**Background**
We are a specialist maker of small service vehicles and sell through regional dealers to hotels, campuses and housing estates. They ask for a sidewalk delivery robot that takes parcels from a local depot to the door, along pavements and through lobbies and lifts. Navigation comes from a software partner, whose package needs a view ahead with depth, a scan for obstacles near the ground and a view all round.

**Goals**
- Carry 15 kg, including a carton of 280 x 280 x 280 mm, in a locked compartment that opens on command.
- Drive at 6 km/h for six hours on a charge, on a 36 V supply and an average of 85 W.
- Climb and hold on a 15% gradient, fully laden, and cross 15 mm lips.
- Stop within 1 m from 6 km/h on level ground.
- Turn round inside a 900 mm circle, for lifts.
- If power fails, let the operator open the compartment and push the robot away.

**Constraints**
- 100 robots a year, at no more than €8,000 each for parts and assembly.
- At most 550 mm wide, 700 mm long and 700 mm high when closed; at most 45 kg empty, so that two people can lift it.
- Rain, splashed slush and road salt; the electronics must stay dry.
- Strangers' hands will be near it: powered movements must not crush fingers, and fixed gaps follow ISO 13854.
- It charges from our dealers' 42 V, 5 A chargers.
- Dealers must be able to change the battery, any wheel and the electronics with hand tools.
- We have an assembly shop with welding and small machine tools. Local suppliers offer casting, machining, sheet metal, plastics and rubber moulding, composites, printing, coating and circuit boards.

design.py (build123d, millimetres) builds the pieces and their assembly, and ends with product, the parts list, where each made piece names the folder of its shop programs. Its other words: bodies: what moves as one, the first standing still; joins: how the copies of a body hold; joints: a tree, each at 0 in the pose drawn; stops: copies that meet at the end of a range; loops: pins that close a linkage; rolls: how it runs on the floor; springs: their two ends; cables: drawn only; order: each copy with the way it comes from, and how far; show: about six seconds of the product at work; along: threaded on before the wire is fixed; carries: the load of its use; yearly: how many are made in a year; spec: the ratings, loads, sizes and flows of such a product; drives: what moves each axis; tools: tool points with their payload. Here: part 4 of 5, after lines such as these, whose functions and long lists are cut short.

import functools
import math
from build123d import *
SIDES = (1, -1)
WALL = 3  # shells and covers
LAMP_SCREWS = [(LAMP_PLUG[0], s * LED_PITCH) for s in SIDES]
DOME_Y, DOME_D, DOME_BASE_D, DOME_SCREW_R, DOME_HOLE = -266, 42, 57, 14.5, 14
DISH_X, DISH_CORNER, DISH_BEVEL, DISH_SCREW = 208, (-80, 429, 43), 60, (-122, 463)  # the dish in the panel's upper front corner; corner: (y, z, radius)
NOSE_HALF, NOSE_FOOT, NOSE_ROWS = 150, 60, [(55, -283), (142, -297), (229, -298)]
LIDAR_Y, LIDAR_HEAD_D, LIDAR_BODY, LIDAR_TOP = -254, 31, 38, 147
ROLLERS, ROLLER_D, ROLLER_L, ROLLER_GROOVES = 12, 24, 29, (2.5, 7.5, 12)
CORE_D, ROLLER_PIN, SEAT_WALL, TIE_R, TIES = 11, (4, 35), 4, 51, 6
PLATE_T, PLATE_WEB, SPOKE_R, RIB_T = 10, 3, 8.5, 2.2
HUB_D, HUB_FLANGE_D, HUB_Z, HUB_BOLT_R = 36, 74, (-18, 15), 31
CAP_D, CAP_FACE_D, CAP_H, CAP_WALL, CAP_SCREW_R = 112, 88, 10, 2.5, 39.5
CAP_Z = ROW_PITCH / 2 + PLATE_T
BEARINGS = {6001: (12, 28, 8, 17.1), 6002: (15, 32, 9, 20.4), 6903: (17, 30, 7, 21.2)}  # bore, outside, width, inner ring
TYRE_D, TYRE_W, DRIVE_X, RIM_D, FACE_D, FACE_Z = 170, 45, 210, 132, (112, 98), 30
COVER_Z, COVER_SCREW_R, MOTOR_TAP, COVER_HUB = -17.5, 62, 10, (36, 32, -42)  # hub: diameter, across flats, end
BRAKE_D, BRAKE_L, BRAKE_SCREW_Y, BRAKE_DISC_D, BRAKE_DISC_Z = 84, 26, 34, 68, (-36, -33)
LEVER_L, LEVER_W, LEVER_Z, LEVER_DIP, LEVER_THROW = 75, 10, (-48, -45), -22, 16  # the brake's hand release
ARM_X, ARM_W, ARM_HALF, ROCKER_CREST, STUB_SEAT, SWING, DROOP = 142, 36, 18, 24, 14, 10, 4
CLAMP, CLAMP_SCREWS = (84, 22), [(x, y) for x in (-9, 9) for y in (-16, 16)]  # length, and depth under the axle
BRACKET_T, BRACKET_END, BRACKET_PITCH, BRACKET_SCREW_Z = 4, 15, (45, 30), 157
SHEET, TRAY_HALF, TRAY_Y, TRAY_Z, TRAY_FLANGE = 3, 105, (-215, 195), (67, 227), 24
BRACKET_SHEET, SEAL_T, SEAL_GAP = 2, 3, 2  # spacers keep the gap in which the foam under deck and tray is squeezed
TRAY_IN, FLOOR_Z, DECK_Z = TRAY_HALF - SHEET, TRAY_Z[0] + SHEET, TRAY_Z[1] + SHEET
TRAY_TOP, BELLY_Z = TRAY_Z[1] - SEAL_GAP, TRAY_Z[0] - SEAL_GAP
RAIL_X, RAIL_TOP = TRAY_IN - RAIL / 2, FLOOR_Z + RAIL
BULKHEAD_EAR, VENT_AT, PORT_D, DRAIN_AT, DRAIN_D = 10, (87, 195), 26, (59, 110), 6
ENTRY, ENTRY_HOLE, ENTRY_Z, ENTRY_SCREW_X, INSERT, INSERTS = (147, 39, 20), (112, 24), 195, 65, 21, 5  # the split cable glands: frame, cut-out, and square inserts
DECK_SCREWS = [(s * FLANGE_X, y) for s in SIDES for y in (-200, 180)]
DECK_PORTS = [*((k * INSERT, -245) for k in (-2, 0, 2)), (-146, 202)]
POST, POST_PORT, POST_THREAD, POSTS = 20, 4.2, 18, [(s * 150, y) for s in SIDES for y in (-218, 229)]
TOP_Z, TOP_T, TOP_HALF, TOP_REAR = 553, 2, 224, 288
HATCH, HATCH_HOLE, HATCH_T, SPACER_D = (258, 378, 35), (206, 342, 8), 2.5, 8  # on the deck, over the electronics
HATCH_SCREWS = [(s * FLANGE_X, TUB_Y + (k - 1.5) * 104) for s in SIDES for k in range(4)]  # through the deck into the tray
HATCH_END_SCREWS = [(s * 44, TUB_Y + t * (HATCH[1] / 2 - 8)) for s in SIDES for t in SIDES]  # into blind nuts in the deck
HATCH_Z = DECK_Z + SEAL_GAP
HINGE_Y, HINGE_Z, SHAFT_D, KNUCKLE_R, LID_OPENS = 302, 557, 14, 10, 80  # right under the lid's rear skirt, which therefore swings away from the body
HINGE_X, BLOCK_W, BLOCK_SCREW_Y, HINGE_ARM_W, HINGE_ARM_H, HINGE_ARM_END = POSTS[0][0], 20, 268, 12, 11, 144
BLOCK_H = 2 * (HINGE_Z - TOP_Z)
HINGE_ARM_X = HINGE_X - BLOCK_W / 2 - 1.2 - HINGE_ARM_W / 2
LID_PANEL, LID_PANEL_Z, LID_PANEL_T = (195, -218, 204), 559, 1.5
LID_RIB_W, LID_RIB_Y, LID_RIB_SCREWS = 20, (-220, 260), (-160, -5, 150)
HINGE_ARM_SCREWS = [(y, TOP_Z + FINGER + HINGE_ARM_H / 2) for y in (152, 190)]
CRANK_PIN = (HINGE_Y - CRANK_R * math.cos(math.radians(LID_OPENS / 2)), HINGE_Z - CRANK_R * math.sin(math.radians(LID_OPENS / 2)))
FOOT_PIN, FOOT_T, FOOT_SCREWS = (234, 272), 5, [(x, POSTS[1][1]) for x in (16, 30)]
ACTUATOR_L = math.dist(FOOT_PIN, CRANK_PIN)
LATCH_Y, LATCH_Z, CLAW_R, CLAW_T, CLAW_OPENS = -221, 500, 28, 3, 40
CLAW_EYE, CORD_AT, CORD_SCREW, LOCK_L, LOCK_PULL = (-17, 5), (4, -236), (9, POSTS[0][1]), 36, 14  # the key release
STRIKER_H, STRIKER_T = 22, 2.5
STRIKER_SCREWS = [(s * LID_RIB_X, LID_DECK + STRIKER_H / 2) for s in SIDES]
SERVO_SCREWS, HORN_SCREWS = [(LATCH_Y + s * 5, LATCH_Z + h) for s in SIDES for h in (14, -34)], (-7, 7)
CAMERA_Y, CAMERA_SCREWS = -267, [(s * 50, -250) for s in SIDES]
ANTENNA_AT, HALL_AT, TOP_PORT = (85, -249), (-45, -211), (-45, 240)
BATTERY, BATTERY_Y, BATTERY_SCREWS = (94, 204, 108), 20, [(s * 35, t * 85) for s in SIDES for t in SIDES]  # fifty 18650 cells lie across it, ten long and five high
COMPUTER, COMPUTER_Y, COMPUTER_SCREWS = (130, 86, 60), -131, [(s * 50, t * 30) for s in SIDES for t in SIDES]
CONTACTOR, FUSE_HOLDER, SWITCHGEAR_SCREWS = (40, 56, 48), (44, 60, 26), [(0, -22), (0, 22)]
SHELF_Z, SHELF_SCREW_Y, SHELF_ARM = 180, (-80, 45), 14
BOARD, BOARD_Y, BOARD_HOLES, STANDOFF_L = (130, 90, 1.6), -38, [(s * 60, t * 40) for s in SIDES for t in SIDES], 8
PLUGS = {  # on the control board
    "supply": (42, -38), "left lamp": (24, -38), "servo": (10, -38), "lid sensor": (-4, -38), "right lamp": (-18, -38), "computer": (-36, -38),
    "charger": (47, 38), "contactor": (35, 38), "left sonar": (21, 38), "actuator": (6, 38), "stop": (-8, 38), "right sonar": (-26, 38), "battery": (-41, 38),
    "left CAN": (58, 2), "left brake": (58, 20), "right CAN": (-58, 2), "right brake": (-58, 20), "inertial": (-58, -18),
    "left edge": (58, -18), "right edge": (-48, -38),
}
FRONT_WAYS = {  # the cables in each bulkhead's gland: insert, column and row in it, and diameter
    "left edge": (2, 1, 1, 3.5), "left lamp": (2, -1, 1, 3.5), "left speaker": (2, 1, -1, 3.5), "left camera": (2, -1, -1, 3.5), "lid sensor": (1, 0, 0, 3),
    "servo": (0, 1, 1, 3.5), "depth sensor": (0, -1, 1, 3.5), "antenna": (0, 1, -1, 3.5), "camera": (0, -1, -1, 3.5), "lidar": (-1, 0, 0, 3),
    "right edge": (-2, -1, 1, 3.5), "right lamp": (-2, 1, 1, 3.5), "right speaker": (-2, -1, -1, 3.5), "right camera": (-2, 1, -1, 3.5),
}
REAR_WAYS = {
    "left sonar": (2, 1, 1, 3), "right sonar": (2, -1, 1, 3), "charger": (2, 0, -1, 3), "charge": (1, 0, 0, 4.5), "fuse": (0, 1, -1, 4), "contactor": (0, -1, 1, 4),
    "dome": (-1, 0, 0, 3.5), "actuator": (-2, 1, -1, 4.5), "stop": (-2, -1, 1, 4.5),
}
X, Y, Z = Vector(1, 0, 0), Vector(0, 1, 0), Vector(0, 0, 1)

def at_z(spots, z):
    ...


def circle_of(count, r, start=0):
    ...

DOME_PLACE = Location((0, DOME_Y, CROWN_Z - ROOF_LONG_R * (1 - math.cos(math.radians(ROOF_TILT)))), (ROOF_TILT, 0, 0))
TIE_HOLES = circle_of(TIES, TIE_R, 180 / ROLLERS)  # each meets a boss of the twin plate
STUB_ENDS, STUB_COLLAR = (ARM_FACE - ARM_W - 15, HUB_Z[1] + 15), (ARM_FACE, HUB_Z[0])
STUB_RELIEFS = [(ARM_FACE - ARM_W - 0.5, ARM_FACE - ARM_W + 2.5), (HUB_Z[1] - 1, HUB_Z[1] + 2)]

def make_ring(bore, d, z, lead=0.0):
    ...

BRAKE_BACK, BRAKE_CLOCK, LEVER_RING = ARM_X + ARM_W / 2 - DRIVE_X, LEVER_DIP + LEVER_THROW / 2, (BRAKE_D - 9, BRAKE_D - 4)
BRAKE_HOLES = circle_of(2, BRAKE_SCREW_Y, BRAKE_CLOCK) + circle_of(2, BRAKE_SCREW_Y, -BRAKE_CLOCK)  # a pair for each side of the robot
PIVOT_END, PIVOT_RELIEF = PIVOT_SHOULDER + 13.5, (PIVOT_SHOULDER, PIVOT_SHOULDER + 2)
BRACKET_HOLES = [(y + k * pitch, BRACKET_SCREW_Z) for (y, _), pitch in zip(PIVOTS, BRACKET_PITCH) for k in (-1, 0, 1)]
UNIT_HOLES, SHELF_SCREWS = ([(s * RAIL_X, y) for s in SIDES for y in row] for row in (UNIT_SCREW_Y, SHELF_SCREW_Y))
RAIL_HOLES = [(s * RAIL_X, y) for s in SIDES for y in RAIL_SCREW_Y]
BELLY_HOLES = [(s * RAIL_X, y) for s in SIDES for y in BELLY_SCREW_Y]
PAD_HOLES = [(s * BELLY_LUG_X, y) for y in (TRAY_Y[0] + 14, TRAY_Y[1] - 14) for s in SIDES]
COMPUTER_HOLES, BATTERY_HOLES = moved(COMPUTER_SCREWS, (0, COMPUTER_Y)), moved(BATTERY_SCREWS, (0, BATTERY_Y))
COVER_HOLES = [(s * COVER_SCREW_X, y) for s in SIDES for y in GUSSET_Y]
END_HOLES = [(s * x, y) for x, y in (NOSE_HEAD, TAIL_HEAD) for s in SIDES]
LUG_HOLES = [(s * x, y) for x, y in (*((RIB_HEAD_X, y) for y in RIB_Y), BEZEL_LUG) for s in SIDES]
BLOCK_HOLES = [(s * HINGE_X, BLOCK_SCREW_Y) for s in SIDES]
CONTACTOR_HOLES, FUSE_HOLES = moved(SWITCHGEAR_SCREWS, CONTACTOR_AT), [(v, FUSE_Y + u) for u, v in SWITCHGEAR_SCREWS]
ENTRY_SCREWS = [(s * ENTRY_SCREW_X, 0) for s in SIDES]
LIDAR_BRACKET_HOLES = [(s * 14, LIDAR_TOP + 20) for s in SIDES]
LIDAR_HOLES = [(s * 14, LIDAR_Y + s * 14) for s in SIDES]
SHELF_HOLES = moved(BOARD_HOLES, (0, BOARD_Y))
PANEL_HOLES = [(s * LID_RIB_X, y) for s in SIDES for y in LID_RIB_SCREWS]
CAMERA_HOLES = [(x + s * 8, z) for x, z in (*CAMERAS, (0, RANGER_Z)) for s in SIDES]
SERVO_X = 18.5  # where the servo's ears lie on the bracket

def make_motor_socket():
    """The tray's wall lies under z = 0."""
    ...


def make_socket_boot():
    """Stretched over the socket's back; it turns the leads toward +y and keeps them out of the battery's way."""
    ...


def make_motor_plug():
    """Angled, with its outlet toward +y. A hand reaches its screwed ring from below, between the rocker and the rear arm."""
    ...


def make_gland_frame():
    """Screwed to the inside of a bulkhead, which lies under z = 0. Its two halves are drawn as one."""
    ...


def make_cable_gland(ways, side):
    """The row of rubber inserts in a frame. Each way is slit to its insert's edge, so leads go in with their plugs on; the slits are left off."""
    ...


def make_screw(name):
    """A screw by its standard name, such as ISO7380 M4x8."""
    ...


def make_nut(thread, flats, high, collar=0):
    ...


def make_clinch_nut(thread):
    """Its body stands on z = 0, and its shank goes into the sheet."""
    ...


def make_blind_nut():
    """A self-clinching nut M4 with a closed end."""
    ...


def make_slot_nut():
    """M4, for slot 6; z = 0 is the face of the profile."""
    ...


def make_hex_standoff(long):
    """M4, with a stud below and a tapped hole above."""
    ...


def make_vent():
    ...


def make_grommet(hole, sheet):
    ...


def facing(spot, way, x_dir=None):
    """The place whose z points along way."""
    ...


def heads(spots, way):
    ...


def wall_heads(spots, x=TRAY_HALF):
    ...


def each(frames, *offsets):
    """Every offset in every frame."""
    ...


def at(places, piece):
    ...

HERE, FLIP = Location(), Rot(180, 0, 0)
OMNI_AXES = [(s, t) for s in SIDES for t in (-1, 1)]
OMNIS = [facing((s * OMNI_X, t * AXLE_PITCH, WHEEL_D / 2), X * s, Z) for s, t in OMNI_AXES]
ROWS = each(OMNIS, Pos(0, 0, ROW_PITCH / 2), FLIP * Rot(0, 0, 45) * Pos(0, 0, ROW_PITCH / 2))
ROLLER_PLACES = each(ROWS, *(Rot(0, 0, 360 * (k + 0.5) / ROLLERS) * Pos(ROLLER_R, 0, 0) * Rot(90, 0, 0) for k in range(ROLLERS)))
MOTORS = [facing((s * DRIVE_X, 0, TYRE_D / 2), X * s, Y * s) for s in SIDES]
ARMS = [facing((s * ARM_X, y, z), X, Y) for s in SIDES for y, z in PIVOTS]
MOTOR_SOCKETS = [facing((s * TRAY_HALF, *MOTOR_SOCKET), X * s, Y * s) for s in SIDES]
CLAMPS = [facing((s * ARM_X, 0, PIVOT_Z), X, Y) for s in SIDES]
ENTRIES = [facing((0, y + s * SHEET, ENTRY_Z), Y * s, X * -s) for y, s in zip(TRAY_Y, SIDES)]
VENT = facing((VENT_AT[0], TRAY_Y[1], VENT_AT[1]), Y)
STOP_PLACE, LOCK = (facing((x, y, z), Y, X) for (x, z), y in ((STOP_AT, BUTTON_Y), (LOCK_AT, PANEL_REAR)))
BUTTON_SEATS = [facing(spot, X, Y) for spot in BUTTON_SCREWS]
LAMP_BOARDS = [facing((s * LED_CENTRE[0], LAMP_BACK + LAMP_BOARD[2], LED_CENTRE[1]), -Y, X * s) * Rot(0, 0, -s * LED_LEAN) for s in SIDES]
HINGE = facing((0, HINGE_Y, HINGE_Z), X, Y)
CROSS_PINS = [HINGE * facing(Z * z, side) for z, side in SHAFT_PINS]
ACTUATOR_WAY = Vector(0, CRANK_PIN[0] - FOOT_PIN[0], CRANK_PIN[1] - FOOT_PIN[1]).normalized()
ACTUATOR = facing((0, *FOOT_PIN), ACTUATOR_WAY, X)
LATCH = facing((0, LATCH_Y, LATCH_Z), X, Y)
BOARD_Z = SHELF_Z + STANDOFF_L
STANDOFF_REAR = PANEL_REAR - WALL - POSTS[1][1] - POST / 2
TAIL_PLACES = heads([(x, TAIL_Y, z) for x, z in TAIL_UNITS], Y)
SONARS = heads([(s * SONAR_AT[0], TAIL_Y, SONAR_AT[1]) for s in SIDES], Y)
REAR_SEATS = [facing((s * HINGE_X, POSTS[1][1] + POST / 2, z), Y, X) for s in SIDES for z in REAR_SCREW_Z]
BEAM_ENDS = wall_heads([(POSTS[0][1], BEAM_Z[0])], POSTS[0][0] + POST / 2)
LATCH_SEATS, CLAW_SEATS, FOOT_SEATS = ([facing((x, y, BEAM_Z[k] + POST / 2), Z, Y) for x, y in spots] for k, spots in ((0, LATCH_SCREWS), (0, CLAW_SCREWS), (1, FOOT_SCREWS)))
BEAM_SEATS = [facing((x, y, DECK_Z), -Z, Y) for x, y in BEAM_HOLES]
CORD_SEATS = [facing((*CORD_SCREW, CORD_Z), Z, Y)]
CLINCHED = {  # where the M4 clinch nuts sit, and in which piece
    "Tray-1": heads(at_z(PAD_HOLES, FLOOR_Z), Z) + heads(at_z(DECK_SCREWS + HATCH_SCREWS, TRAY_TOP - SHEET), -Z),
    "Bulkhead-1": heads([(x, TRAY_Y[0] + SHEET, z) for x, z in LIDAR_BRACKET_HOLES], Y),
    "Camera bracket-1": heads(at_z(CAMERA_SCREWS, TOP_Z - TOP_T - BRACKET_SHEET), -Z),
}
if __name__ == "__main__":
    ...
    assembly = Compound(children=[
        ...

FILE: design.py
        *at(each([*TAIL_PLACES, STOP_PLACE, LOCK, *MOTOR_SOCKETS], Pos(0, 0, -WALL - 4)), make_nut(22, 26, 4)),  # Panel nut
        *at(each(SONARS, Pos(0, 0, -WALL - 4)), make_nut(18, 22, 4)),  # Sonar nut
        *at(MOTOR_SOCKETS, make_motor_socket()),  # Motor socket
        *at(MOTOR_SOCKETS, make_motor_plug()),  # Motor plug
        *at(MOTOR_SOCKETS, make_socket_boot()),  # Socket boot
        *at(ENTRIES, make_gland_frame()),  # Gland frame
        ENTRIES[0] * make_cable_gland(FRONT_WAYS, -1),  # Front cable gland-1
        ENTRIES[1] * make_cable_gland(REAR_WAYS, 1),  # Rear cable gland-1
        *at(each(ENTRIES, *(Pos(x, y, -SHEET) * FLIP for x, y in ENTRY_SCREWS)), make_clinch_nut(5)),  # Gland nut
        *at(each(ENTRIES, *(Pos(x, y, ENTRY[2]) for x, y in ENTRY_SCREWS)), make_screw("ISO7380 M5x30")),  # Gland screw
        VENT * make_vent(),  # Vent-1
        VENT * Pos(0, 0, -SHEET - 3) * make_nut(12, 15, 3),  # Vent nut-1
        *at([Pos(x, y, TRAY_Z[1]) for x, y in DECK_PORTS], make_grommet(PORT_D, SHEET)),  # Grommet
        Pos(*TOP_PORT, TOP_Z - TOP_T) * make_grommet(12, TOP_T),  # Small grommet-1

        *at(sum(CLINCHED.values(), []), make_clinch_nut(4)),  # Clinch nut
        *at(each(wall_heads(BRACKET_HOLES, TRAY_IN), FLIP), make_clinch_nut(5)),  # Bracket nut
        *at(REAR_SEATS + LATCH_SEATS + CLAW_SEATS + FOOT_SEATS + BEAM_SEATS + CORD_SEATS + BUTTON_SEATS, make_slot_nut()),  # Slot nut
        *at(REAR_SEATS, make_hex_standoff(STANDOFF_REAR)),  # Rear standoff
        *at([Pos(x, y, DECK_Z) for x, y in HATCH_SCREWS + HATCH_END_SCREWS], make_ring(4.3, SPACER_D, (0, SEAL_GAP))),  # Hatch spacer
        *at(heads(at_z(HATCH_END_SCREWS, TRAY_Z[1]), -Z), make_blind_nut()),  # Blind nut
        *at(BEAM_ENDS, make_ring(5.3, 15, (0, 1.2))),  # Beam washer
        *at(each(BEAM_ENDS, Pos(0, 0, 1.2)), make_screw("ISO7380 M5x30")),  # Beam screw
        *at(each(LATCH_SEATS + BEAM_SEATS + CORD_SEATS + BUTTON_SEATS, Pos(0, 0, SHEET)), make_screw("ISO7380 M4x8")),  # Slot screw
        *at(heads(at_z(RAIL_HOLES, TRAY_Z[0]), -Z), make_screw("ISO7380 M5x10")),  # Rail screw
        *at(heads(at_z(BELLY_HOLES, BELLY_Z - SHEET), -Z), make_screw("ISO7380 M5x16")),  # Belly screw
        *at(heads(at_z(BATTERY_HOLES, BELLY_Z - SHEET), -Z), make_screw("ISO7380 M5x12")),  # Battery screw
        *at(heads(at_z(SHELF_SCREWS, SHELF_Z + SHEET), Z), make_screw("ISO7380 M4x10")),  # Shelf screw
        *at(heads(at_z(UNIT_HOLES, RAIL_TOP + SHEET), Z), make_screw("ISO7380 M4x10")),  # Unit screw
        *at(heads(at_z(COMPUTER_HOLES, RAIL_TOP) + at_z(FUSE_HOLES, SHELF_Z), -Z) + heads([(x, TRAY_Y[1], z) for x, z in CONTACTOR_HOLES], Y), make_screw("ISO7380 M4x10")),  # Case screw
        *at(heads(at_z(SHELF_HOLES, BOARD_Z + BOARD[2]), Z), make_screw("ISO7380 M3x6")),  # Board screw
        *at(wall_heads(BRACKET_HOLES, TRAY_HALF + BRACKET_T), make_screw("ISO7380 M5x10")),  # Bracket screw
        *at(each(CLAMPS, *(facing((y, -CLAMP[1], x), -Y) for x, y in CLAMP_SCREWS)), make_screw("ISO7380 M8x40")),  # Clamp screw
        *at(each(MOTORS, *(Pos(s * BRAKE_SCREW_Y, 0, ARM_X - ARM_W / 2 - DRIVE_X) * FLIP for s in SIDES)), make_screw("ISO4762 M5x45")),  # Brake screw
        *at(each(MOTORS, *(Pos(x, y, -TYRE_W / 2) * FLIP for x, y in circle_of(6, COVER_SCREW_R))), make_screw("ISO7380 M4x12")),  # Motor screw
        *at(each(ROWS, *(Pos(x, y, PLATE_T) for x, y in circle_of(4, HUB_BOLT_R, 45))), make_screw("ISO7380 M4x25")),  # Row screw
        *at(each(ROWS, *(FLIP * Pos(x, y, PLATE_WEB) for x, y in TIE_HOLES)), make_screw("TAPPING 2.9x9.5")),  # Tie screw
        *at(each(OMNIS, *(Pos(x, y, CAP_Z + CAP_WALL) for x, y in circle_of(3, CAP_SCREW_R))), make_screw("TAPPING 2.9x9.5")),  # Cap screw
        *at(heads([(x, TRAY_Y[0] - 2, z) for x, z in LIDAR_BRACKET_HOLES], -Y), make_screw("ISO7380 M4x8")),  # Lidar bracket screw
        *at(heads(at_z(LIDAR_HOLES, LIDAR_TOP + 2), Z), make_screw("ISO7380 M3x6")),  # Lidar screw
        *at(heads(at_z(PAD_HOLES, NOSE_FOOT + 3), -Z), make_screw("ISO7380 M4x10")),  # Pad screw
        *at(heads(at_z(DECK_SCREWS, DECK_Z), Z), make_screw("ISO7380 M4x12")),  # Deck screw
        *at(heads(at_z(COVER_HOLES + END_HOLES, DECK_Z), Z), make_screw("TAPPING 3.5x13")),  # Cover screw
        *at(heads(at_z(POSTS, TRAY_Z[1]), -Z) + heads(at_z(POSTS[0::2], TOP_Z), Z), make_screw("ISO7380 M5x16")),  # Post screw
        *at(heads(at_z(POSTS[1::2], TOP_Z + BLOCK_H), Z), make_screw("ISO7380 M5x25")),  # Hinge post screw
        *at(heads(at_z(BLOCK_HOLES, TOP_Z - TOP_T), -Z), make_screw("ISO7380 M4x10")),  # Hinge block screw
        *at(each(CLAW_SEATS + FOOT_SEATS, Pos(0, 0, FOOT_T)), make_screw("ISO7380 M4x10")),  # Foot screw
        *at(heads(at_z(HATCH_SCREWS, HATCH_Z + HATCH_T), Z), make_screw("ISO7380 M4x16")),  # Hatch screw
        *at(heads(at_z(HATCH_END_SCREWS, HATCH_Z + HATCH_T), Z), make_screw("ISO7380 M4x12")),  # Hatch end screw
        *at(wall_heads([DISH_SCREW], DISH_X), make_screw("TAPPING 2.9x9.5")),  # Flank screw
        *at(heads(at_z(LUG_HOLES, TOP_Z), Z), make_screw("TAPPING 3.5x13")),  # Lug screw
        *at(heads(at_z(CAMERA_SCREWS, TOP_Z), Z), make_screw("ISO7380 M4x8")),  # Top screw
        *at(heads([(x, CAMERA_Y + 2, z) for x, z in CAMERA_HOLES], Y), make_screw("ISO7380 M3x6")),  # Camera screw
        *at(heads([(SERVO_X - 2.5, y, z) for y, z in SERVO_SCREWS] + [(-CLAW_T / 2, LATCH_Y, LATCH_Z + v) for v in HORN_SCREWS], -X), make_screw("ISO7380 M3x6")),  # Servo screw
        *at(each(LAMP_BOARDS, *(Pos(u, v, 0) * FLIP for u, v in LAMP_SCREWS)), make_screw("TAPPING 2.2x6.5")),  # Lamp screw
        *at(each([DOME_PLACE], *(Pos(x, y, -WALL - 0.1) * FLIP for x, y in circle_of(3, DOME_SCREW_R, 90))), make_screw("TAPPING 2.9x9.5")),  # Dome screw
        *at(heads(at_z(PANEL_HOLES, LID_PANEL_Z), -Z), make_screw("TAPPING 3.5x13")),  # Lid panel screw
        *at(heads([(x, LID_RIB_Y[0] - STRIKER_T, z) for x, z in STRIKER_SCREWS], -Y), make_screw("TAPPING 3.5x13")),  # Striker screw
        *at(wall_heads(HINGE_ARM_SCREWS, HINGE_ARM_X + HINGE_ARM_W / 2), make_screw("TAPPING 4.2x25")),  # Lid screw
        *at(each(REAR_SEATS, Pos(0, 0, STANDOFF_REAR + WALL)), make_screw("ISO7380 M4x10")),  # Rear screw
    ])


# ---------------------------------------------------------------- the product


def copies(piece, first, last=None):
    return [f"{piece}-{n}" for n in range(first, (last or first) + 1)]


def share(k, **counts):
    """The copies that belong to the k-th of like assemblies, counted from 0."""
    return [copy for piece, n in counts.items() for copy in copies(piece.replace("_", " "), k * n + 1, k * n + n)]


def made(material, finish, *names, **more):
    return {name: {"folder": name.lower().replace(" ", "_"), "material": material, "finish": finish, **more} for name in names}


def bought(name, what, grams=None, finish=None, **more):
    return {name: {"bought": what, **({"grams": grams} if grams else {}), **({"finish": finish} if finish else {}), **more}}


PITCH = {3: 0.5, 4: 0.7, 5: 0.8, 6: 1, 8: 1.25, 10: 1.5, 12: 1.5, 18: 1, 22: 1}


def thread(d, start, end, male=False):
    return {"male": male, "d": d, "pitch": PITCH[d], "from": list(start), "to": list(end)}


def tapped(spots, d, start=0, end=None):
    return [thread(d, (x, y, start), (x, y, 2 * d if end is None else end)) for x, y in spots]


def put(names, way=Z, travel=40, **more):
    return {"put": [names] if isinstance(names, str) else names, "from": list(way), "travel": travel, **more}


def aside(name, first, *steps):
    """A group that is built on the bench, starting from first."""
    return {"group": name, "steps": [{"put": [first]}, *steps]}


WHITE, GREY, SLATE, BLACK = "white plastic", "#85868c plastic", "#4b505a paint", "black plastic"
ALU, SHEET_ALU = "aluminium 6061-T6", "aluminium 5052-H32"
SCREWS = {  # metric screws go in with thread locker, and with sealant under the head where they pierce the tray; the clamp's are tightened to 8 N m
    "ISO7380 M3x6": ["Board", "Lidar", "Camera", "Servo"], "ISO7380 M4x8": ["Lidar bracket", "Top", "Slot"], "ISO7380 M4x10": ["Unit", "Case", "Shelf", "Rear", "Pad", "Foot", "Hinge block"],
    "ISO7380 M4x12": ["Motor", "Hatch end", "Deck"], "ISO7380 M4x16": ["Hatch"], "ISO7380 M4x25": ["Row"], "ISO7380 M5x10": ["Rail", "Bracket"], "ISO7380 M5x12": ["Battery"],
    "ISO7380 M5x16": ["Post", "Belly"], "ISO7380 M5x25": ["Hinge post"], "ISO7380 M5x30": ["Beam", "Gland"], "ISO4762 M5x45": ["Brake"], "ISO7380 M8x40": ["Clamp"], "ISO4026 M5x10": ["Set"],
    "TAPPING 2.2x6.5": ["Lamp"], "TAPPING 2.9x9.5": ["Cap", "Dome", "Tie", "Flank"], "TAPPING 3.5x13": ["Cover", "Lug", "Lid panel", "Striker"], "TAPPING 4.2x25": ["Lid"],
}
MOTOR, ENCODER = "frameless hub motor kit 36 V 250 W, 18 slots, 20 magnets, with three Hall sensors in its slots", "incremental magnetic ring encoder, 4096 counts"
BRAKE, SERVO = "spring-applied brake 24 V 18 W 6 N m, enclosed IP65, with latching hand release and its break contact", "metal-geared servo 5 V 2.5 A 1.5 N m"
RELEASE, SAFETY_EDGE = "keyed cable release 22 mm with Bowden cable", "pressure-sensitive safety edge"
LINEAR = "linear actuator 24 V 300 N 15 mm/s, 75 stroke, with end switches and manual override: a back-driving ball screw, and a slip clutch at 550 N between it and the worm gear"
GLAND = "split cable gland IP65, frame 147x39x20 with five slit rubber inserts"
PANEL_THREAD = lambda d: [thread(d, (0, 0, 0), (0, 0, -16), male=True)]
STANDOFF_THREADS = lambda long: [thread(4, (0, 0, 0), (0, 0, -5.5), male=True), *tapped([(0, 0)], 4, long, long - 10)]
PIECES = {
    **made("ASA", WHITE, "Lid", "Front shell"),
    **made("ASA", GREY, "Left flank", "Right flank", "Rear shell"),
    **made("PA12", SLATE, "Left chassis side", "Right chassis side", "Nose", "Tail"),
    **made("PA12", "black paint", "Bezel", "Dome base"),
    **made("PA12", "white paint", "Left lamp housing", "Right lamp housing"),
    **made("PA12", WHITE, "Left shell foot", "Right shell foot", "Left lid rib", "Right lid rib", "Flank rib", "Front flank rib"),
    **made("PC", "clear", "Left lamp lens", "Right lamp lens"),
    **made("acrylic", BLACK, "Sensor pane"),
    **made("HDPE", "light grey plastic", "Tub"),
    **made("foam", "black rubber", "Gasket", "Hatch gasket", "Deck gasket", "Belly gasket"),
    **made(SHEET_ALU, "black anodised aluminium", "Tray", "Bulkhead", "Rear bulkhead", "Belly cover", "Lidar bracket", "Camera bracket", "Deck", "Hatch", "Top frame"),
    **made(SHEET_ALU, "aluminium", "Shelf", "Stop bracket", "Rocker bracket", "Lid panel", "Latch bracket", "Cord stop", "Computer plate", "Button bracket"),
    **made("aluminium 6063-T6", "aluminium", "Post", "Cross beam"),
    **made(ALU, "black anodised aluminium", "Rocker", "Axle clamp", "Rear arm", "Motor cover"),
    **made(ALU, "black paint", "Motor hub"),
    **made(ALU, "aluminium", "Rail", "Omni hub", "Bearing spacer", "Hinge block", "Hinge arm"),
    **made("mild steel S235", "zinc steel", "Actuator foot", "Claw bracket"),
    **made("steel C45", "zinc steel", "Motor axle", "Crank"),
    **made("steel C45", "zinc steel", "Pivot shaft", threads=[thread(8, (0, 0, s * PIVOT_END), (0, 0, s * PIVOT_RELIEF[1]), male=True) for s in SIDES]),
    **made("alloy steel 42CrMo4", "zinc steel", "Cross shaft"),
    **made("steel C45", "zinc steel", "Stub axle", threads=[thread(10, (0, 0, STUB_ENDS[0]), (0, 0, STUB_RELIEFS[0][0]), male=True), thread(10, (0, 0, STUB_ENDS[1]), (0, 0, STUB_RELIEFS[1][1]), male=True)]),
    **made("stainless steel 304", "stainless steel", "Striker", "Claw"),
    **made("acetal (POM)", BLACK, "Pivot spacer"),
    **made("spring steel", "black paint", "Rear spring"),
    **made("PA6-GF30", BLACK, "Omni plate"),
    **made("PA6", BLACK, "Roller core"),
    **made("TPU", "black rubber", "Roller tread"),
    **made("ASA", "#b4b5ba plastic", "Hub cap"),
    **made("rubber NR", "black rubber", "Tyre"),
    **made("FR4", "green plastic", "Control board"),
    **made("FR4", "white plastic", "Lamp board"),
    **bought("Stator", MOTOR, 1000, "copper"),
    **bought("Rotor", MOTOR, 350, "steel"),
    **bought("Encoder head", ENCODER, 10, "green plastic"),
    **bought("Code ring", ENCODER, 10, "blackened steel"),
    **bought("Brake", BRAKE, 680, "blackened steel", threads=tapped(BRAKE_HOLES, 5, BRAKE_BACK, BRAKE_BACK + 11)),
    **bought("Brake lever", BRAKE, 30, "blackened steel"),
    **bought("Brake seal", "shaft seal 45x55x6", 7, "black rubber", material="rubber NBR"),
    **bought("Brake disc", BRAKE, 40, "brown plastic"),
    **bought("Stator key", "parallel key DIN 6885 A 5x5x14", 3, "steel"),
    **bought("Lip seal", "shaft seal 17x26x6", 3, "black rubber", material="rubber NBR"),
    **bought("Cover seal", "ORING 112x2"),
    **bought("Dome seal", "ORING 40x2"),
    **bought("Pivot seal", "ORING 14.5x2"),
    **bought("Wave washer", "bowed bearing preload washer 15.4x20x0.3", 0.3, "blackened steel", material="spring steel", flexible=True),
    **bought("Bearing circlip", "circlip for bores DIN 472 30x1.2", 2, "blackened steel", material="spring steel", flexible=True),
    **{f"{place} bearing {ring} ring": {"bought": f"BEARING {number}"} for place, number in zip(("Omni", "Hub", "Cover"), BEARINGS) for ring in ("inner", "outer")},
    **bought("Potting", "silicone potting compound", 0.4, "black rubber", material="silicone"),
    **bought("Roller pin", "hardened stainless dowel pin ISO 8734 4x35", 3.4, "stainless steel"),
    **bought("Cross pin", "spring pin ISO 8752 4x20", 1.2, "blackened steel"),
    **bought("Actuator pin", "grooved clevis pin 6x23", 6, "stainless steel"),
    **bought("Actuator clip", "DIN6799 5"),
    **bought("Claw pin", "ISO2338 6x10"),
    **bought("Clinch nut", "CLINCH M4"),
    **bought("Bracket nut", "CLINCH M5"),
    **bought("Stub washer", "ISO7089 M10"),
    **bought("Stub nut", "ISO7040 M10"),
    **bought("Beam washer", "large washer ISO 7093 for M5", 1.5, "zinc steel"),
    **bought("Hatch spacer", "spacer washer 4.3x8x2", 0.2, "aluminium"),
    **bought("Blind nut", "closed-end self-clinching nut M4", 1.5, "stainless steel", threads=tapped([(0, 0)], 4, -0.9, 7)),
    **bought("Deck spacer", "spacer washer 4.3x8x2", 0.2, "aluminium"),
    **bought("Belly spacer", "spacer washer 5.3x10x2", 0.3, "aluminium"),
    **bought("Thrust washer", "hardened support washer DIN 988 15x21x1.5", 2, "stainless steel"),
    **bought("Disc spring pack", "four disc springs DIN 2093 C 31.5 in series, free height 7.4", 14, "stainless steel"),
    **bought("Pivot washer", "large washer ISO 7093 for M8", 6, "stainless steel"),
    **bought("Pivot nut", "ISO7040 M8"),
    **bought("Standoff", "STANDOFF M3x8"),
    **bought("Lid magnet", "MAGNET 6x2"),
    **bought("Gland frame", GLAND, 55, BLACK, material="PA6-GF30"),
    **bought("Front cable gland", GLAND, 45, "black rubber", material="rubber EPDM"),
    **bought("Rear cable gland", GLAND, 45, "black rubber", material="rubber EPDM"),
    **bought("Socket boot", "right-angle rubber boot for a 20 mm connector", 5, "black rubber", material="rubber EPDM"),
    **bought("Drain valve", "one-way rubber drain plug for a 6 mm hole", 0.3, "black rubber", material="rubber EPDM"),
    **bought("Motor socket", "keyed hybrid panel socket IP67, three poles of 30 A and twelve of 2 A", 35, "nickel", threads=[*PANEL_THREAD(22), thread(18, (0, 0, 3), (0, 0, 14), male=True)]),
    **bought("Motor plug", "keyed hybrid angled plug IP67, three poles of 30 A and twelve of 2 A", 40, BLACK, threads=tapped([(0, 0)], 18, 3.5, 15)),
    **bought("Vent", "membrane vent M12x1.5 IP67", 2, "grey plastic", threads=[thread(12, (0, 0, 0), (0, 0, -8), male=True)]),
    **bought("Vent nut", "lock nut M12x1.5", 2, "nickel", threads=tapped([(0, 0)], 12, 0, 3)),
    **bought("Gland nut", "CLINCH M5"),
    **bought("Pivot bush", "flanged polymer bush 15x17x12", 2, "yellow plastic", material="acetal (POM)"),
    **bought("Hinge bush", "flanged polymer bush 14x16x12", 1, "yellow plastic", material="acetal (POM)"),
    **bought("Buffer", "rubber buffer 15x20 with M4 stud", 7, "black rubber", material="rubber NR", threads=[thread(4, (0, 0, 0), (0, 0, 8), male=True)]),
    **bought("Rocker buffer", "rubber buffer 25x15 with M6 stud", 16, "black rubber", material="rubber NR", threads=[thread(6, (0, 0, 0), (0, 0, 12), male=True)]),
    **bought("Grommet", "rubber grommet for a 26 mm hole", 2, "black rubber", material="rubber EPDM"),
    **bought("Small grommet", "rubber grommet for a 12 mm hole", 1, "black rubber", material="rubber EPDM"),
    **bought("Slot nut", "slot nut M4 for slot 6", 3, "zinc steel", threads=tapped([(0, 0)], 4, -0.5, -5.3)),
    **bought("Rear standoff", "hexagon standoff M4x45, male and female", 7, "aluminium", threads=STANDOFF_THREADS(STANDOFF_REAR)),
    **bought("Shelf standoff", "hexagon standoff M4x80, male and female", 12, "aluminium", threads=STANDOFF_THREADS(SHELF_Z - RAIL_TOP)),
    **bought("Panel nut", "panel nut M22x1", 5, "nickel", threads=tapped([(0, 0)], 22, 0, 4)),
    **bought("Sonar nut", "panel nut M18x1", 4, "nickel", threads=tapped([(0, 0)], 18, 0, 4)),
    **bought("Actuator", LINEAR, 620, "aluminium"),
    **bought("Actuator rod", LINEAR, 130, "stainless steel"),
    **bought("Latch servo", SERVO, 58, BLACK),
    **bought("Servo horn", SERVO, 5, "aluminium", threads=tapped([(0, v) for v in HORN_SCREWS], 3, CLAW_T / 2, 4.5)),
    **bought("Lid sensor", "Hall switch 5 V", 0.4, BLACK),
    **bought("Left safety edge", f"{SAFETY_EDGE} 450 long, with a lead at each end", 18, "black rubber", material="rubber EPDM"),
    **bought("Right safety edge", f"{SAFETY_EDGE} 450 long, with end resistor 8k2", 18, "black rubber", material="rubber EPDM"),
    **bought("Rear safety edge", f"{SAFETY_EDGE} 380 long, with end resistor 8k2", 16, "black rubber", material="rubber EPDM"),
    **bought("Release lock", RELEASE, 55, "nickel", threads=PANEL_THREAD(22)),
    **bought("Release core", RELEASE, 30, "nickel"),
    **bought("Cord adjuster", "Bowden cable adjuster M6", 4, "nickel", threads=[thread(6, (0, 0, 0), (0, 0, 8), male=True)]),
    **bought("Battery", "lithium-ion battery pack 36 V 17.5 Ah with BMS on CAN, thermistor, thermal fuse and shrouded sockets", 3800, "blue plastic", threads=tapped(BATTERY_SCREWS, 5)),
    **bought("Left motor driver", "brushless servo driver 36 V 15 A, 30 A peak, CAN, with mounting feet, phase and encoder sockets in key A", 260, "blackened steel"),
    **bought("Right motor driver", "brushless servo driver 36 V 15 A, 30 A peak, CAN, with mounting feet, phase and encoder sockets in key B", 260, "blackened steel"),
    **bought("Converter 24 V", "DC-DC converter 36 V to 24 V 120 W, with mounting feet", 220, "aluminium"),
    **bought("Converter 12 V", "DC-DC converter 36 V to 12 V 60 W, with mounting feet", 220, "aluminium"),
    **bought("Computer", "fanless computer 12 V 25 W with LTE, Wi-Fi and GNSS", 750, "blackened steel", threads=tapped(COMPUTER_SCREWS, 4)),
    **bought("Contactor", "DC contactor 50 A, coil 24 V 3 W", 130, BLACK, threads=tapped(SWITCHGEAR_SCREWS, 4)),
    **bought("Fuse holder", "fuse holder with three 58 V fuses: one of 30 A and two of 7.5 A", 65, "red plastic", threads=tapped(SWITCHGEAR_SCREWS, 4)),
    **bought("Inertial sensor", "nine-axis inertial sensor 5 V", 10, "red plastic"),
    **bought("Lidar", "planar lidar 5 V 1 W, 12 m", 45, "dark grey plastic", threads=tapped([(x, y - LIDAR_Y) for x, y in LIDAR_HOLES], 3, 0, -6)),
    **bought("Camera", "USB camera module 5 V 1 W", 18, BLACK, threads=tapped([(-8, 0), (8, 0)], 3)),
    **bought("Depth sensor", "time-of-flight depth sensor 5 V 2 W", 20, BLACK, threads=tapped([(-8, 0), (8, 0)], 3)),
    **bought("Dome camera", "fisheye USB camera module 5 V 1 W", 10, BLACK),
    **bought("Dome", "smoked camera dome 42 mm", 6, BLACK, material="PC"),
    **bought("Antenna", "self-adhesive LTE, Wi-Fi and GNSS antenna", 45, BLACK),
    **bought("Speaker", "waterproof speaker 38 mm 8 ohm 2 W", 20, BLACK),
    **bought("Stop button", "emergency stop button 22 mm, two break contacts 24 V 6 A", 55, "red plastic", threads=PANEL_THREAD(22)),
    **bought("Main switch", "main switch 22 mm 48 V 30 A", 45, "stainless steel", threads=PANEL_THREAD(22)),
    **bought("Charge socket", "charge socket 22 mm 42 V 5 A with cap, and a break contact that the plug opens", 25, BLACK, threads=PANEL_THREAD(22)),
    **bought("Sonar", "ultrasonic sensor M18 5 V", 18, BLACK, threads=PANEL_THREAD(18)),
    **{f"{use} screw": {"bought": size} for size, uses in SCREWS.items() for use in uses},
}

HANDS = ("left", "right")
OMNI_NAMES = [f"{hand} {end} wheel" for hand in HANDS for end in ("front", "rear")]
ARM_NAMES = [f"{hand} {arm}" for hand in HANDS for arm in ("rocker", "rear arm")]
BODIES, JOINTS, JOINS, STOPS = {"frame": ["Tray-1"]}, [], [], []


def hinge(name, on, place, **more):
    JOINTS.append({"name": name, "type": "hinge", "on": on, "moves": name, "at": list(place.position), "axis": list(place.z_axis.direction), **more})


for k, (arm, wheel) in enumerate(zip(ARM_NAMES, OMNI_NAMES)):
    beam = f"{'Rear arm' if k % 2 else 'Rocker'}-{k // 2 + 1}"
    BODIES[arm] = [beam, *share(k, Pivot_bush=2, Stub_axle=1, Stub_washer=2, Stub_nut=2, Omni_bearing_inner_ring=2, Bearing_spacer=1)]
    BODIES[wheel] = share(k, Omni_hub=1, Omni_bearing_outer_ring=2, Omni_plate=4, Roller_pin=2 * ROLLERS, Row_screw=8, Tie_screw=2 * TIES, Hub_cap=1, Cap_screw=3)
    swing, buffers = ([-DROOP, SWING], share(k // 2, Buffer=2)) if k % 2 else ([-SWING, SWING], share(k // 2, Rocker_buffer=2))
    hinge(arm, "frame", ARMS[k], range=swing, **({} if k % 2 else {"holds_by": "load"}))  # the ground sets a rocker, against the friction of its disc springs
    hinge(wheel, arm, facing(OMNIS[k].position, X))
    STOPS += [{"joint": arm, "at": end, "between": [beam, buffer]} for end, buffer in zip(swing, buffers)]
    JOINS += [[bush, beam, "press"] for bush in share(k, Pivot_bush=2)] + [[ring, f"Omni hub-{k + 1}", "press"] for ring in share(k, Omni_bearing_outer_ring=2)]
for k, place in enumerate(ROLLER_PLACES):
    BODIES[f"roller {k + 1}"] = share(k, Roller_core=1, Roller_tread=1)
    hinge(f"roller {k + 1}", OMNI_NAMES[k // (2 * ROLLERS)], place)
    JOINS.append([f"Roller tread-{k + 1}", f"Roller core-{k + 1}", "overmould"])
for k, hand in enumerate(HANDS):
    BODIES[f"{hand} rocker"] += share(k, Axle_clamp=1, Clamp_screw=4, Motor_axle=1, Potting=1, Stator_key=1, Stator=1, Encoder_head=1, Hub_bearing_inner_ring=1, Cover_bearing_inner_ring=1, Wave_washer=1,
                                      Brake=1, Brake_seal=1, Brake_screw=2)
    BODIES[f"{hand} drive"] = share(k, Motor_hub=1, Motor_cover=1, Tyre=1, Rotor=1, Code_ring=1, Hub_bearing_outer_ring=1, Cover_bearing_outer_ring=1, Bearing_circlip=1, Cover_seal=1, Lip_seal=1, Brake_disc=1, Motor_screw=6)
    hinge(f"{hand} drive", f"{hand} rocker", facing(MOTORS[k].position, X))
    lever, brake = share(k, Brake_lever=1, Brake=1)
    BODIES[f"{hand} brake release"] = [lever]
    hinge(f"{hand} brake release", f"{hand} rocker", facing(MOTORS[k].position, -X), range=[0, LEVER_THROW], holds_by=[lever, brake])
    STOPS += [{"joint": f"{hand} brake release", "at": end, "between": [lever, brake]} for end in (0, LEVER_THROW)]
    JOINS += [[f"{a}-{k + 1}", f"{b}-{k + 1}", how] for a, b, how in (
        ("Stator", "Motor axle", "glue"), ("Potting", "Motor axle", "glue"), ("Encoder head", "Stator", "glue"), ("Rotor", "Motor hub", "glue"), ("Code ring", "Motor cover", "glue"),
        ("Hub bearing outer ring", "Motor hub", "press"), ("Cover bearing outer ring", "Motor cover", "press"), ("Lip seal", "Motor cover", "press"),
        ("Brake seal", "Brake", "press"), ("Cover bearing inner ring", "Motor axle", "glue"), ("Bearing circlip", "Motor cover", "snap"))]
    side = hand.capitalize()
    JOINS += [[f"{side} {a}-1", b, "glue"] for a, b in (("shell foot", "Front shell-1"), ("lamp housing", "Front shell-1"), ("lamp lens", f"{side} lamp housing-1"), ("lid rib", "Lid-1"), ("flank", f"Speaker-{k + 1}"),
                                                         ("safety edge", f"{side} flank-1"))]
    JOINS += [[rib, f"{side} flank-1", "glue"] for rib in share(k, Front_flank_rib=1, Flank_rib=1)]
    JOINS.append([f"Socket boot-{k + 1}", f"Motor socket-{k + 1}", "press"])
    JOINS.append([f"Hinge bush-{k + 1}", f"Hinge block-{k + 1}", "press"])
BODIES["lid"] = ["Lid-1", "Left lid rib-1", "Right lid rib-1", *share(0, Lid_panel=1, Striker=1, Lid_magnet=1, Dome_base=1, Dome=1, Dome_camera=1, Dome_seal=1, Cross_shaft=1, Hinge_arm=2, Crank=1, Cross_pin=3,
                                                                     Dome_screw=3, Lid_panel_screw=6, Striker_screw=2, Lid_screw=4)]
BODIES.update({"actuator": ["Actuator-1", "Actuator pin-1", "Actuator clip-1"], "actuator rod": ["Actuator rod-1", "Actuator pin-2", "Actuator clip-2"],
               "latch": ["Claw-1", "Servo horn-1", "Servo screw-5", "Servo screw-6"], "key release": ["Release core-1"]})
STROKE = math.dist(FOOT_PIN, (CRANK_PIN[0], 2 * HINGE_Z - CRANK_PIN[1])) - ACTUATOR_L
hinge("latch", "frame", LATCH, range=[0, CLAW_OPENS])
hinge("lid", "frame", facing(HINGE.position, -X), range=[0, LID_OPENS], after={"latch": CLAW_OPENS})
hinge("actuator", "frame", facing(ACTUATOR.position, X))
JOINTS.append({"name": "actuator rod", "type": "slide", "on": "actuator", "moves": "actuator rod", "at": [0, *CRANK_PIN], "axis": list(ACTUATOR_WAY), "range": [0, STROKE], "after": {"latch": CLAW_OPENS}})
JOINTS.append({"name": "key release", "type": "slide", "on": "frame", "moves": "key release", "at": list(LOCK.position), "axis": [0, 1, 0], "range": [0, LOCK_PULL], "holds_by": ["Release core-1", "Release lock-1"]})
STOPS += [{"joint": "key release", "at": end, "between": ["Release core-1", "Release lock-1"]} for end in (0, LOCK_PULL)]
JOINS += [[wall, "Tray-1", "weld"] for wall in ("Bulkhead-1", "Rear bulkhead-1")]
JOINS += [[a, b, "glue"] for a, b in (("Bezel-1", "Front shell-1"), ("Sensor pane-1", "Bezel-1"), ("Gasket-1", "Top frame-1"), ("Antenna-1", "Top frame-1"), ("Lid sensor-1", "Top frame-1"), ("Lid magnet-1", "Lid panel-1"),
                                      ("Dome-1", "Dome base-1"), ("Dome camera-1", "Dome base-1"), ("Inertial sensor-1", "Shelf-1"), ("Hatch gasket-1", "Hatch-1"),
                                      ("Rear safety edge-1", "Top frame-1"), ("Deck gasket-1", "Deck-1"), ("Belly gasket-1", "Belly cover-1"), ("Gasket-2", "Top frame-1"))]
JOINS += [["Claw pin-1", "Claw bracket-1", "press"]] + [[pin, piece, "press"] for pin, hub in zip(copies("Cross pin", 1, 3), ("Hinge arm-2", "Crank-1", "Hinge arm-1")) for piece in ("Cross shaft-1", hub)]
NUTS_IN = {sheet: [f"Clinch nut-{n}" for n, owner in enumerate((name for name, seats in CLINCHED.items() for _ in seats), 1) if owner == sheet] for sheet in CLINCHED}
# These are clinched: the sheet flows into a groove in the shank
JOINS += [[nut, sheet, "press"] for sheet, nuts in (*NUTS_IN.items(), ("Tray-1", copies("Bracket nut", 1, 12)), ("Shelf-1", copies("Standoff", 1, 4)), ("Deck-1", copies("Blind nut", 1, 4)),
                                                    ("Bulkhead-1", copies("Gland nut", 1, 2)), ("Rear bulkhead-1", copies("Gland nut", 3, 4))) for nut in nuts]
JOINS += [[grommet, "Deck-1", "snap"] for grommet in copies("Grommet", 1, len(DECK_PORTS))] + [["Small grommet-1", "Top frame-1", "snap"], ["Drain valve-1", "Belly cover-1", "snap"]]
JOINS.append(["Tub-1", "Hatch-1", "rests"])


def omni_steps(k):
    """Each roller goes on its pin, the pins into a plate, the twin plate is screwed on, and both rows go on the hub."""
    out, steps = OMNIS[k].z_axis.direction, []
    for row in (2 * k, 2 * k + 1):
        way, numbers = ROWS[row].z_axis.direction, range(row * ROLLERS + 1, (row + 1) * ROLLERS + 1)
        steps += [aside(f"roller {n}", f"Roller core-{n}", *(put(f"Roller {part}-{n}", ROLLER_PLACES[n - 1].z_axis.direction, 38) for part in ("tread", "pin"))) for n in numbers]
        steps.append(aside(f"row {row + 1}", f"Omni plate-{2 * row + 1}", put([f"@roller {n}" for n in numbers], way, 25), put(f"Omni plate-{2 * row + 2}", way, 20), put(share(row, Tie_screw=TIES), -way, 20)))
    inner, outer = zip(share(k, Omni_bearing_inner_ring=2), share(k, Omni_bearing_outer_ring=2))
    return steps + [aside(
        OMNI_NAMES[k], f"Omni hub-{k + 1}", put(list(inner), -out, 15), put(f"Bearing spacer-{k + 1}", out, 30), put(list(outer), out, 15),
        put(f"@row {2 * k + 1}", out, 25), put(share(2 * k, Row_screw=4), out, 30), put(f"@row {2 * k + 2}", -out, 25), put(share(2 * k + 1, Row_screw=4), -out, 30))]


def arm_steps(k, beam):
    out, (bush_a, bush_b), washer, nut = X * OMNI_AXES[k][0], share(k, Pivot_bush=2), f"Stub washer-{2 * k + 1}", f"Stub nut-{2 * k + 1}"
    return beam, put(bush_a, X, 15), put(bush_b, -X, 15), put(f"Stub axle-{k + 1}", out, 60), put(washer, -out, 20), put(nut, -out, 20)


def side_steps(k):
    """One side's rocker and rear arm, from the bench to the pivot shafts."""
    out, hand, front, rear, washers = X * SIDES[k], HANDS[k], 2 * k, 2 * k + 1, share(k, Thrust_washer=4)
    return [
        aside(f"{hand} rocker", *arm_steps(front, f"Rocker-{k + 1}")),
        aside(f"{hand} rear arm", *arm_steps(rear, f"Rear arm-{k + 1}"), put(f"Rear spring-{k + 1}", Z, 15)),
        aside(f"{hand} front stops", f"Rocker bracket-{k + 1}", put(share(k, Rocker_buffer=2), -Z, 15)),
        aside(f"{hand} rear stops", f"Stop bracket-{k + 1}", put(share(k, Buffer=2), -Z, 12)),
        put(f"@{hand} front stops", out, 60), put(share(front, Bracket_screw=3), out, 12),
        *(put(ring, out, 75) for ring in (share(k, Pivot_seal=2), share(k, Pivot_spacer=2), washers[0::2], share(k, Disc_spring_pack=2), washers[1::2])),
        put(f"@{hand} rear arm", out, 70), {"put": [f"@{hand} rear stops"], "path": [[0, 0, 25], list(out * 70)]}, put(share(rear, Bracket_screw=3), out, 12),
        put(f"@{hand} rocker", out, 70), put(share(k, Pivot_washer=2), out, 20), put(share(k, Pivot_nut=2), out, 20),
    ]


def motor_steps(k):
    """The hub motor is built on the bench with its brake and clamp, goes into the closed chassis from below, and is plugged in last."""
    out, hand, one = X * SIDES[k], HANDS[k], lambda *pieces: [f"{piece}-{k + 1}" for piece in pieces]
    return [
        aside(f"{hand} cover", *one("Motor cover"), put(one("Cover bearing inner ring", "Cover bearing outer ring"), out, 20), put(one("Bearing circlip"), out, 15),
              put(one("Code ring"), out, 15), put(one("Lip seal"), -out, 15), put(one("Cover seal"), out, 10)),
        aside(f"{hand} hub", *one("Motor hub"), put(one("Hub bearing inner ring", "Hub bearing outer ring"), -out, 50), put(one("Rotor"), -out, 35), put(one("Tyre"), -out, 50)),
        {"group": f"{hand} brake", "steps": [{"put": one("Brake", "Brake disc", "Brake lever")}, put(one("Brake seal"), out, 10)]},
        aside(f"{hand} motor", *one("Motor axle"), put(one("Stator key"), Z, 10), put(one("Stator"), out, 45), put(one("Encoder head"), -out, 85), {"put": one("Potting"), "in_place": "poured"},
              put(f"@{hand} cover", -out, 75), put(one("Wave washer"), out, 15), put(f"@{hand} hub", out, 50), put(share(k, Motor_screw=6), -out, 15), put(f"@{hand} brake", -out, 62),
              put(one("Axle clamp"), -out, 40), put(share(k, Brake_screw=2), -out, 50)),
        put(f"@{hand} motor", -Z, 170), put(share(k, Clamp_screw=4), -Z, 45), {"put": one("Motor plug"), "path": [list(out * 13), [0, 0, -100]]},
    ]


def clinch_steps(sheet):
    seats = zip(NUTS_IN[sheet], CLINCHED[sheet])
    return [put(nut, seat.z_axis.direction, 6) for nut, seat in seats]


def wheel_steps(k):
    out = OMNIS[k].z_axis.direction
    return [*omni_steps(k), put(f"@{OMNI_NAMES[k]}", out, 60), put(f"Stub washer-{2 * k + 2}", out, 20), put(f"Stub nut-{2 * k + 2}", out, 20), put(f"Hub cap-{k + 1}", out, 15), put(share(k, Cap_screw=3), out, 20)]


def front_steps(k):
    side = HANDS[k].capitalize()
    return [
        aside(f"{side} lamp", f"{side} lamp housing-1", put(f"Lamp board-{k + 1}", Y, 10), put(share(k, Lamp_screw=2), Y, 10), put(f"{side} lamp lens-1", -Y, 30)),
        aside(f"{side} flank", f"{side} flank-1", put(share(k, Speaker=1, Front_flank_rib=1, Flank_rib=1), X * -SIDES[k], 40), put(f"Flank screw-{k + 1}", X * SIDES[k], 12),
              put(f"{side} safety edge-1", Z, 15)),
    ]


DOME_UP = DOME_PLACE.z_axis.direction
ON_BEAM = [*copies("Slot nut", 5, 8), *share(0, Latch_bracket=1, Slot_screw=2, Latch_servo=1, Servo_horn=1, Servo_screw=6, Claw=1, Claw_bracket=1, Claw_pin=1, Foot_screw=2),
           "Slot nut-13", "Slot screw-5", "Cord stop-1", "Cord adjuster-1"]
ORDER = [
    {"put": ["Tray-1"]}, put("Bulkhead-1", -Y, 20), put("Rear bulkhead-1", Y, 20), *clinch_steps("Tray-1"), *clinch_steps("Bulkhead-1"),
    *(put(share(k, Bracket_nut=6), X * -s, 6) for k, s in enumerate(SIDES)), *(put(share(k, Gland_nut=2), Y * -s, 6) for k, s in enumerate(SIDES)),
    *({"put": [f"Rail-{k + 1}"], "path": [[-5 * s, 0, 0], [0, 0, 170]]} for k, s in enumerate(SIDES)),
    put(copies("Pivot shaft", 1, 2), X, 300), put(copies("Rail screw", 1, 6), -Z, 15), put(copies("Set screw", 1, 4), Z, 15),
    put("Contactor-1", Z, 140), put(copies("Case screw", 7, 8), Y, 15), put("Vent-1", Y, 15), put("Vent nut-1", -Y, 10),

    # The glands are closed round the harness on the bench
    put(["Gland frame-1", "Front cable gland-1"], Z, 60), put(copies("Gland screw", 1, 2), Y, 35), put(["Gland frame-2", "Rear cable gland-1"], Z, 60), put(copies("Gland screw", 3, 4), -Y, 35),
    *(step for k, s in enumerate(SIDES) for step in (put(f"Motor socket-{k + 1}", X * s, 35), put(f"Panel nut-{k + 5}", X * -s, 30), put(f"Socket boot-{k + 1}", X * -s, 15))),
    put(copies("Shelf standoff", 1, 4), Z, 140),
    aside("battery", "Belly cover-1", put("Drain valve-1", -Z, 10), put("Belly gasket-1", Z, 10), put(copies("Belly spacer", 1, 6), Z, 10), put("Battery-1", Z, 20), put(copies("Battery screw", 1, 4), -Z, 15)),
    put("@battery", -Z, 130), put(copies("Belly screw", 1, 6), -Z, 15),
    *side_steps(0), *side_steps(1), *(step for k in range(4) for step in wheel_steps(k)),
    aside("lidar", "Lidar bracket-1", put("Lidar-1", -Z, 20), put(copies("Lidar screw", 1, 2), Z, 10)), put("@lidar", -Y, 30), put(copies("Lidar bracket screw", 1, 2), -Y, 10),
    aside("tail", "Tail-1", put(["Main switch-1", "Charge socket-1", *copies("Sonar", 1, 2)], Y, 40), put([*copies("Panel nut", 1, 2), *copies("Sonar nut", 1, 2)], -Y, 40)),
    put("Nose-1", -Y, 120), put("@tail", Y, 100), put(copies("Pad screw", 1, 4), -Z, 15),
    aside("rear beam", "Cross beam-2", put(copies("Slot nut", 9, 11), X, 140), put("Slot nut-12", -X, 25), put("Actuator foot-1", Z, 10), put(copies("Foot screw", 3, 4), Z, 15)),
    aside("deck", "Deck-1", put(copies("Blind nut", 1, 4), -Z, 6), put(["@rear beam", *copies("Grommet", 1, 4)], Z, 20), put("Deck gasket-1", -Z, 10), put(copies("Deck spacer", 1, 12), -Z, 10),
          put(copies("Slot screw", 3, 4), -Z, 12), put(copies("Post", 1, 4), Z, 30), put(copies("Post screw", 1, 4), -Z, 20),
          put(["Left chassis side-1", "Right chassis side-1"], -Z, 20), put(copies("Cover screw", 1, 8), Z, 15)),
    # The harness's upper plugs go up through the deck, and into each unit as that is fitted
    put("@deck", Z, 200), put([*copies("Deck screw", 1, 4), *copies("Cover screw", 9, 12)], Z, 15),
    aside("computer", "Computer plate-1", put("Computer-1", Z, 20), put(copies("Case screw", 1, 4), -Z, 15)),
    put(["@computer", "Converter 24 V-1", "Converter 12 V-1", "Left motor driver-1", "Right motor driver-1"], Z, 150), put(copies("Unit screw", 1, 12), Z, 150),
    aside("shelf", "Shelf-1", put(copies("Standoff", 1, 4), -Z, 12), put(["Control board-1", "Inertial sensor-1", "Fuse holder-1"], Z, 35), put(copies("Board screw", 1, 4), Z, 10), put(copies("Case screw", 5, 6), -Z, 15)),
    put("@shelf", Z, 70), put(copies("Shelf screw", 1, 4), Z, 70),
    aside("hatch", "Hatch-1", put("Hatch gasket-1", -Z, 10), put(copies("Hatch spacer", 1, 12), -Z, 10)), put("@hatch", Z, 340), put(share(0, Hatch_screw=8, Hatch_end_screw=4), Z, 25),
    *motor_steps(0), *motor_steps(1),
    aside("stop button", "Button bracket-1", put("Stop button-1", Y, 55), put("Panel nut-3", -Y, 50)),
    put(copies("Slot nut", 14, 15), Z, 120), put("@stop button", Y, 80), put(copies("Slot screw", 6, 7), X, 12),
    aside("claw bracket", "Claw bracket-1", put("Claw pin-1", -X, 15)),
    aside("latch", "Cross beam-1", put("Slot nut-13", X, 135), put("Cord stop-1", Z, 10), put("Slot screw-5", Z, 12), put("Cord adjuster-1", -Z, 12),
          put(copies("Slot nut", 5, 6), X, 120), put(copies("Slot nut", 7, 8), -X, 130), put("Latch bracket-1", Z, 10), put(copies("Slot screw", 1, 2), Z, 12),
          put(["Latch servo-1", "Servo horn-1"], -X, 50), put(copies("Servo screw", 1, 4), -X, 20), put("Claw-1", -X, 10), put(copies("Servo screw", 5, 6), -X, 10),
          put("@claw bracket", -X, 10), put(copies("Foot screw", 1, 2), Z, 15)),
    put("@latch", -Y, 60), *(put(f"Beam {part}-{k + 1}", X * s, 35) for k, s in enumerate(SIDES) for part in ("washer", "screw")),
    *front_steps(0), *front_steps(1), *({"put": [f"@{hand.capitalize()} flank"], "path": [[0, 0, 7], [60 * s, 0, 0]]} for hand, s in zip(HANDS, SIDES)),
    aside("bezel", "Bezel-1", put("Sensor pane-1", Y, 10)),
    aside("front", "Front shell-1", put(["Left shell foot-1", "Right shell foot-1", "@bezel", "@Left lamp", "@Right lamp"], Y, 120)),
    {"put": ["@front"], "path": [[0, 0, 7], [0, -120, 0]]}, put(copies("Slot nut", 1, 4), Z, 280),
    aside("cameras", "Camera bracket-1", *clinch_steps("Camera bracket-1"), put([*copies("Camera", 1, 3), "Depth sensor-1"], -Y, 20), put(copies("Camera screw", 1, 8), Y, 10)),
    aside("top", "Top frame-1", put(["Gasket-1", "Antenna-1", "Lid sensor-1", "Small grommet-1", "Rear safety edge-1"], Z, 15), put(["@cameras", "Gasket-2"], -Z, 20), put(copies("Top screw", 1, 2), Z, 10)),
    put("@top", Z, 120), put([*copies("Post screw", 5, 6), *copies("Lug screw", 1, 6)], Z, 20),
    put("Tub-1", Z, 350),
    *(aside(f"hinge {k + 1}", f"Hinge block-{k + 1}", put(f"Hinge bush-{k + 1}", X * -s, 15)) for k, s in enumerate(SIDES)),
    put(["@hinge 1", "@hinge 2"], Z, 30), put(copies("Hinge post screw", 1, 2), Z, 30), put(copies("Hinge block screw", 1, 2), -Z, 15),
    put(["Actuator-1", "Actuator rod-1"], Y, 110), put("Crank-1", Z, 70), put(copies("Actuator pin", 1, 2), -X, 28), put(copies("Actuator clip", 1, 2), -Y, 12),
    aside("dome", "Dome base-1", put("Dome camera-1", DOME_UP, 10), put("Dome-1", DOME_UP, 25), put("Dome seal-1", -DOME_UP, 5)),
    aside("lid panel", "Lid panel-1", put("Lid magnet-1", -Z, 10)),
    aside("ribs", "Striker-1", put(["Left lid rib-1", "Right lid rib-1"], Y, 10), put(copies("Striker screw", 1, 2), -Y, 15),
          *(put(parts, X * s, 30) for k, s in enumerate(SIDES) for parts in (share(k, Hinge_arm=1), share(k, Lid_screw=2)))),
    aside("lid", "Lid-1", put("@dome", DOME_UP, 15), put(copies("Dome screw", 1, 3), -DOME_UP, 15), put("@ribs", -Z, 70), put("@lid panel", -Z, 30), put(copies("Lid panel screw", 1, 6), -Z, 15)),
    put("@lid", Z, 80, aside={copy: [18, 0, 0] for copy in ON_BEAM}),
    put("Cross shaft-1", X, 480), *(put(f"Cross pin-{n}", pin.z_axis.direction, 25) for n, pin in enumerate(CROSS_PINS, 1)),
    put(copies("Rear standoff", 1, 4), Y, 20),
    aside("rear", "Rear shell-1", put(["Release lock-1", "Release core-1"], Y, 55), put("Panel nut-4", -Y, 50)),
    put("@rear", Y, 80), put(copies("Rear screw", 1, 4), Y, 15),
]


def cable(d, finish, *corners):
    """Straight runs between the corners, joined by bends of three diameters' radius. A name among them is the body that carries those after it."""
    body, stops = "frame", []
    for corner in corners:
        if isinstance(corner, str):
            body = corner
        else:
            stops.append((body, Vector(corner)))
    ways = [(b - a).normalized() for (_, a), (_, b) in zip(stops, stops[1:])]
    through = [(*stops[0], ways[0])]
    for (body, spot), come, go in zip(stops[1:], ways, ways[1:]):
        reach = max(3 * d * math.tan(math.radians(come.get_angle(go)) / 2), d)
        through += [(body, spot - come * reach, come), (body, spot + go * reach, go)]
    return {"d": d, "finish": finish, "through": [[body, list(spot), list(way)] for body, spot, way in [*through, (*stops[-1], ways[-1])]]}


def rise(spot, z):
    """From a socket that faces up, to the height at which its cable runs."""
    return [spot, (*spot[:2], z)]


def drop(spot, z):
    return rise(spot, z)[::-1]


def plug(name):
    return PLUGS[name][0], BOARD_Y + PLUGS[name][1], BOARD_Z + BOARD[2]
